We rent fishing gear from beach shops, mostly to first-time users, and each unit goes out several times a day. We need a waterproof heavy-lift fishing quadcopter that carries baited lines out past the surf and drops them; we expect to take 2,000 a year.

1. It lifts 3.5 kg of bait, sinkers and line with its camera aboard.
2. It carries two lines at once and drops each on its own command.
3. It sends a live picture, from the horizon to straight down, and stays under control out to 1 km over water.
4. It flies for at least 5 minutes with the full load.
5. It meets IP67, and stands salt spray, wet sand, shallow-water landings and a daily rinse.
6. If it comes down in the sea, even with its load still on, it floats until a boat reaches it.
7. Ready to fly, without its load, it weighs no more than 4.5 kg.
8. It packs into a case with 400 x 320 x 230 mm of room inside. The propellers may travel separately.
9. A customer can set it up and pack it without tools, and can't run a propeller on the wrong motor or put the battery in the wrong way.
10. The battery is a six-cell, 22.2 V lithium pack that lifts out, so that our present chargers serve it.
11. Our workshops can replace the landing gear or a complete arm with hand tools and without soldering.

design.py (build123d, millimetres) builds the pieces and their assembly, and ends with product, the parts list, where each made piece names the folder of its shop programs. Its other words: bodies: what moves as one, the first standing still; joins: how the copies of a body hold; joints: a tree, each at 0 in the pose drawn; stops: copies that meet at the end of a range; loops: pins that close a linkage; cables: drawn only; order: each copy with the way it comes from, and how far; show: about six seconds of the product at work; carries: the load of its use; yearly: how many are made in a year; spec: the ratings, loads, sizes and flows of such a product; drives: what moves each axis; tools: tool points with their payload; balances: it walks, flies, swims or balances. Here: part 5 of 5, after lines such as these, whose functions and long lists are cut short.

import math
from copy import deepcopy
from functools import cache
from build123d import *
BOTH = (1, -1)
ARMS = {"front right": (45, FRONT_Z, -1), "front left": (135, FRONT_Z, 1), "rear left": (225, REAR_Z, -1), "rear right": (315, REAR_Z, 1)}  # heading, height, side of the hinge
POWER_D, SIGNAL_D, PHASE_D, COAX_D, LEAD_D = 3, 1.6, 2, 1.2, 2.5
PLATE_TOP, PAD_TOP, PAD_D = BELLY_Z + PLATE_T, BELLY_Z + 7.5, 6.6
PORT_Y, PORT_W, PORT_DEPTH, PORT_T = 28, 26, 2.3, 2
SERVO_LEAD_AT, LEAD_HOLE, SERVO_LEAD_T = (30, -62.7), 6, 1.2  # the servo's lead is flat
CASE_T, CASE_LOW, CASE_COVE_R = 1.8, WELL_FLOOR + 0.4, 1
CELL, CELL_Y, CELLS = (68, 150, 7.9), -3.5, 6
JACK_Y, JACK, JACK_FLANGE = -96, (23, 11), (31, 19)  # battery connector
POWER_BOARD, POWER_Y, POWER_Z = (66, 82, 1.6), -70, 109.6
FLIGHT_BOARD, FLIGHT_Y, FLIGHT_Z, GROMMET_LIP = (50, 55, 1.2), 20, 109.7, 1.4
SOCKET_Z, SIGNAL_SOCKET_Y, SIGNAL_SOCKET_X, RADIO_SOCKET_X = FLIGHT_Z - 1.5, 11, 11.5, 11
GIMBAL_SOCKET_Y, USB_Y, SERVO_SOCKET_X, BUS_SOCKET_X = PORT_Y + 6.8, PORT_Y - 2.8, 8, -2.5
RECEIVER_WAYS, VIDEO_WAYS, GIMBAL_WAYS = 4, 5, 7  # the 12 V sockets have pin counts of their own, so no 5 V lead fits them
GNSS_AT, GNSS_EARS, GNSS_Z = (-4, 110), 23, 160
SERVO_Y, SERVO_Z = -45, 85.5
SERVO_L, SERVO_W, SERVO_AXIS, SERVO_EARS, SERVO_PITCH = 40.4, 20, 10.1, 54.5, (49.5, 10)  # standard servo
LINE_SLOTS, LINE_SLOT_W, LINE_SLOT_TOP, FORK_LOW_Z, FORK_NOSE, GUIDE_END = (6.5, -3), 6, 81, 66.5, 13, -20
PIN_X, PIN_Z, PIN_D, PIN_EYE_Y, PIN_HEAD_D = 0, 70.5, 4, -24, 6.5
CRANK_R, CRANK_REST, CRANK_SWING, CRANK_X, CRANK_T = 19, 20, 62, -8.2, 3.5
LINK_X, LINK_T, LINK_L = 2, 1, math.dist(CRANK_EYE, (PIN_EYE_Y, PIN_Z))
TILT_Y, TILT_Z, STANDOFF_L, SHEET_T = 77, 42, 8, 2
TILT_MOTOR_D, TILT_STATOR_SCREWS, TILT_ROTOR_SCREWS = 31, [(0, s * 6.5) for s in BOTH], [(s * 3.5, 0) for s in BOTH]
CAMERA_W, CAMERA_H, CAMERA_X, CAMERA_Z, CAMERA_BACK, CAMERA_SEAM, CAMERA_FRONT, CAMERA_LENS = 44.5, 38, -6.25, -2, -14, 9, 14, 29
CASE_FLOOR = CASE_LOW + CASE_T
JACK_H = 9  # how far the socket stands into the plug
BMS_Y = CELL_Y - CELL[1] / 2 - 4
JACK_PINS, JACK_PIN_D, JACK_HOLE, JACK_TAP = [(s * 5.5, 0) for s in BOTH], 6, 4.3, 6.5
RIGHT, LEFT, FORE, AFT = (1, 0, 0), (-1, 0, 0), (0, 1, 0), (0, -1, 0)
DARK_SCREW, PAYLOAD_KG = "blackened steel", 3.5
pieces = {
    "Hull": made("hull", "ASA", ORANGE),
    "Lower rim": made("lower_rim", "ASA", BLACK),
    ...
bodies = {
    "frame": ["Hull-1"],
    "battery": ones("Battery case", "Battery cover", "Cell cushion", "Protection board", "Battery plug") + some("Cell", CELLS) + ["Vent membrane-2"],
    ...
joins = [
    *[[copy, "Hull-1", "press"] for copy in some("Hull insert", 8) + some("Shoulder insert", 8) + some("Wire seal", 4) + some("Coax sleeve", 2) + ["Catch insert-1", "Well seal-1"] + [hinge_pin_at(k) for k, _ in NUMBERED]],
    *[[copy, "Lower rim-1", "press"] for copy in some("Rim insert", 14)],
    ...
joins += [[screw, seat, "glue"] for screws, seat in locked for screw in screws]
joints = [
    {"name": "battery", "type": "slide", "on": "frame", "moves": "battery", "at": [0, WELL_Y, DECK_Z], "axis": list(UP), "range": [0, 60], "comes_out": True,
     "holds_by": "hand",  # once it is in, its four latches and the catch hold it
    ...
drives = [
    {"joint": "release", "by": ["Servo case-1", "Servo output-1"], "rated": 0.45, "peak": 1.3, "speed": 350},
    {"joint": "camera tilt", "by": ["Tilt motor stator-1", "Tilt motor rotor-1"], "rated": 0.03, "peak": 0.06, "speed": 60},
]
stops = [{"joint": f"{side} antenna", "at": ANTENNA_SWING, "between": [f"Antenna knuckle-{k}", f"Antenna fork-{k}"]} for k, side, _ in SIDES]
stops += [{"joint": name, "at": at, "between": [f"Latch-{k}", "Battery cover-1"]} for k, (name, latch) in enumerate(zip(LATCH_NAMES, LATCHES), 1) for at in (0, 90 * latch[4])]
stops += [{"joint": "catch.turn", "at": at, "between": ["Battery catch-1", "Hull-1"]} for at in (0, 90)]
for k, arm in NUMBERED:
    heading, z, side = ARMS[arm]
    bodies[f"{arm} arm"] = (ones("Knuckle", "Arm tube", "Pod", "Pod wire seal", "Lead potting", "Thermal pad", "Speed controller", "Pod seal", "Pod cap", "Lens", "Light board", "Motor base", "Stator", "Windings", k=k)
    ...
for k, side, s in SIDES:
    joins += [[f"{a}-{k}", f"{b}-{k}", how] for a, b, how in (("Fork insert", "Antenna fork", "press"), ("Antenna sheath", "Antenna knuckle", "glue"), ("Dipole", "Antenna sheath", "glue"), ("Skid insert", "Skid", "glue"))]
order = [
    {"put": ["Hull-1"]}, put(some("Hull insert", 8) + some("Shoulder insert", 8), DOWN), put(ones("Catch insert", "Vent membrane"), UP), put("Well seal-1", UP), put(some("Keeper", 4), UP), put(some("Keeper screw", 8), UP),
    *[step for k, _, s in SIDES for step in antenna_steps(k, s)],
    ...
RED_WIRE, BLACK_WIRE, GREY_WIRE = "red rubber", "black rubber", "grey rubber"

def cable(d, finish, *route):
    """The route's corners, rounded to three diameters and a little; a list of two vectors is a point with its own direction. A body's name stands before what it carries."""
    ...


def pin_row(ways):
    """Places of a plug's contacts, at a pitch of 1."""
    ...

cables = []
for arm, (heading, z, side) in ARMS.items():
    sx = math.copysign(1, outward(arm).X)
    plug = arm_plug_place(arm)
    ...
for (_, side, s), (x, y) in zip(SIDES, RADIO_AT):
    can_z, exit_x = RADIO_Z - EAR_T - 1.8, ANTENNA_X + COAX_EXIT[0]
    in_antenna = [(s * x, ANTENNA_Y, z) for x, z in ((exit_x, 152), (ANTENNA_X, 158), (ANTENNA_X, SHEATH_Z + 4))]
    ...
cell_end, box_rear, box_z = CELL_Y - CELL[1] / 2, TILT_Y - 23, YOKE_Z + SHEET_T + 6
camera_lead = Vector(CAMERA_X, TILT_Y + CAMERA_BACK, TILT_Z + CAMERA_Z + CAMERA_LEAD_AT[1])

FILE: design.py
cables += [
    *[cable(3.5, colour, "battery", *[(s * (-1) ** k * 16, y, CASE_FLOOR + (k + 0.5) * CELL[2]) for y in (cell_end, BMS_Y + 1.45)]) for k in range(CELLS) for s, colour in zip(BOTH, (RED_WIRE, BLACK_WIRE))],
    *[cable(5, colour, "battery", (x, JACK_Y, CASE_LOW + JACK_H + 6), (x, JACK_Y, 152), (math.copysign(27, x), BMS_Y - 1.45, 156)) for (x, _), colour in zip(JACK_PINS, (BLACK_WIRE, RED_WIRE))],
    cable(LEAD_D, GREY_WIRE, (BUS_SOCKET_X, POWER_Y + POWER_BOARD[1] / 2, POWER_Z - 1.5), (BUS_SOCKET_X, FLIGHT_Y - FLIGHT_BOARD[1] / 2, SOCKET_Z)),
    cable(LEAD_D, GREY_WIRE, (0, FLIGHT_Y + FLIGHT_BOARD[1] / 2, SOCKET_Z), (0, 88, SOCKET_Z), (0, 88, GNSS_Z - 3), (0, GNSS_AT[1] - 11, GNSS_Z - 3)),
    cable(SERVO_LEAD_T, BLACK_WIRE, (SERVO_SOCKET_X, POWER_Y + POWER_BOARD[1] / 2, POWER_Z - 1.5), (SERVO_SOCKET_X, -18, POWER_Z - 1.5), (22.5, -18, 104), (22.5, -50, 104), (22.5, SERVO_LEAD_AT[1], 107.4),
          (*SERVO_LEAD_AT, 107.4), (*SERVO_LEAD_AT, 94), (SERVO_LEAD_AT[0], -76, 94), (SERVO_LEAD_AT[0] - 10, -76, SERVO_Z), (SERVO_LEAD_AT[0] - 10, SERVO_Y - SERVO_AXIS + 0.2, SERVO_Z)),
    *[cable(0.7, GREY_WIRE, (pin, GIMBAL_SOCKET_Y - 3.4, SOCKET_Z), (pin, PORT_Y, SOCKET_Z), (pin / 3, PORT_Y, PLATE_TOP + 0.2)) for pin in pin_row(GIMBAL_WAYS)],
    cable(LEAD_D, BLACK_WIRE, (0, PORT_Y, PLATE_TOP + 0.2), (0, PORT_Y, box_z), (0, box_rear, box_z)),
    cable(LEAD_D, BLACK_WIRE, (CAMERA_X, box_rear, box_z), (CAMERA_X, 34, box_z), (CAMERA_X, 34, 62), "camera", (CAMERA_X, 34, camera_lead.Z), camera_lead + (0, 7, 0)),
    cable(LEAD_D, BLACK_WIRE, (12, box_rear, box_z), (12, 45, box_z), (28, 45, 62), (28, 45, TILT_Z), (28, TILT_Y - TILT_MOTOR_D / 2, TILT_Z)),
]

product = {
    "name": "Waterproof heavy-lift fishing quadcopter",
    "yearly": 2000,
    "pieces": pieces,
    "bodies": bodies,
    "joins": joins,
    "joints": joints,
    "stops": stops,
    "loops": [{"between": ["link", "pin"], "at": [LINK_X, PIN_EYE_Y, PIN_Z], "axis": list(RIGHT)}],
    "drives": drives,
    "tools": [{"on": "Release pin-1", "at": [PIN_X, LINE_SLOTS[1], PIN_Z], "payload_kg": PAYLOAD_KG}],
    "balances": True,
    "carries": [{"on": ["Release pin-1"], "newtons": round(9.81 * PAYLOAD_KG)}],
    "cables": cables,
    "order": order,
    "show": [
        {"move": {**{f"{arm} rotor": 1080 * k for arm in ARMS}, "camera tilt": tilt, "release": release}, "seconds": 1.5, "steady": True}
        for k, (tilt, release) in enumerate(((0, 0), (-90, 0), (-90, CRANK_SWING), (0, 0)), 1)
    ],
    "spec": {
        "grams": 3780 + 150,
        "volts": 22.2,
        "ip": 67,
        "work": [{"drive": "release", "by": "motor", "out": "release pin", "travel": 19, "newtons": 24, "rated": 1300}],  # the pin's drag in its bore and under the full load's ring
    },
}
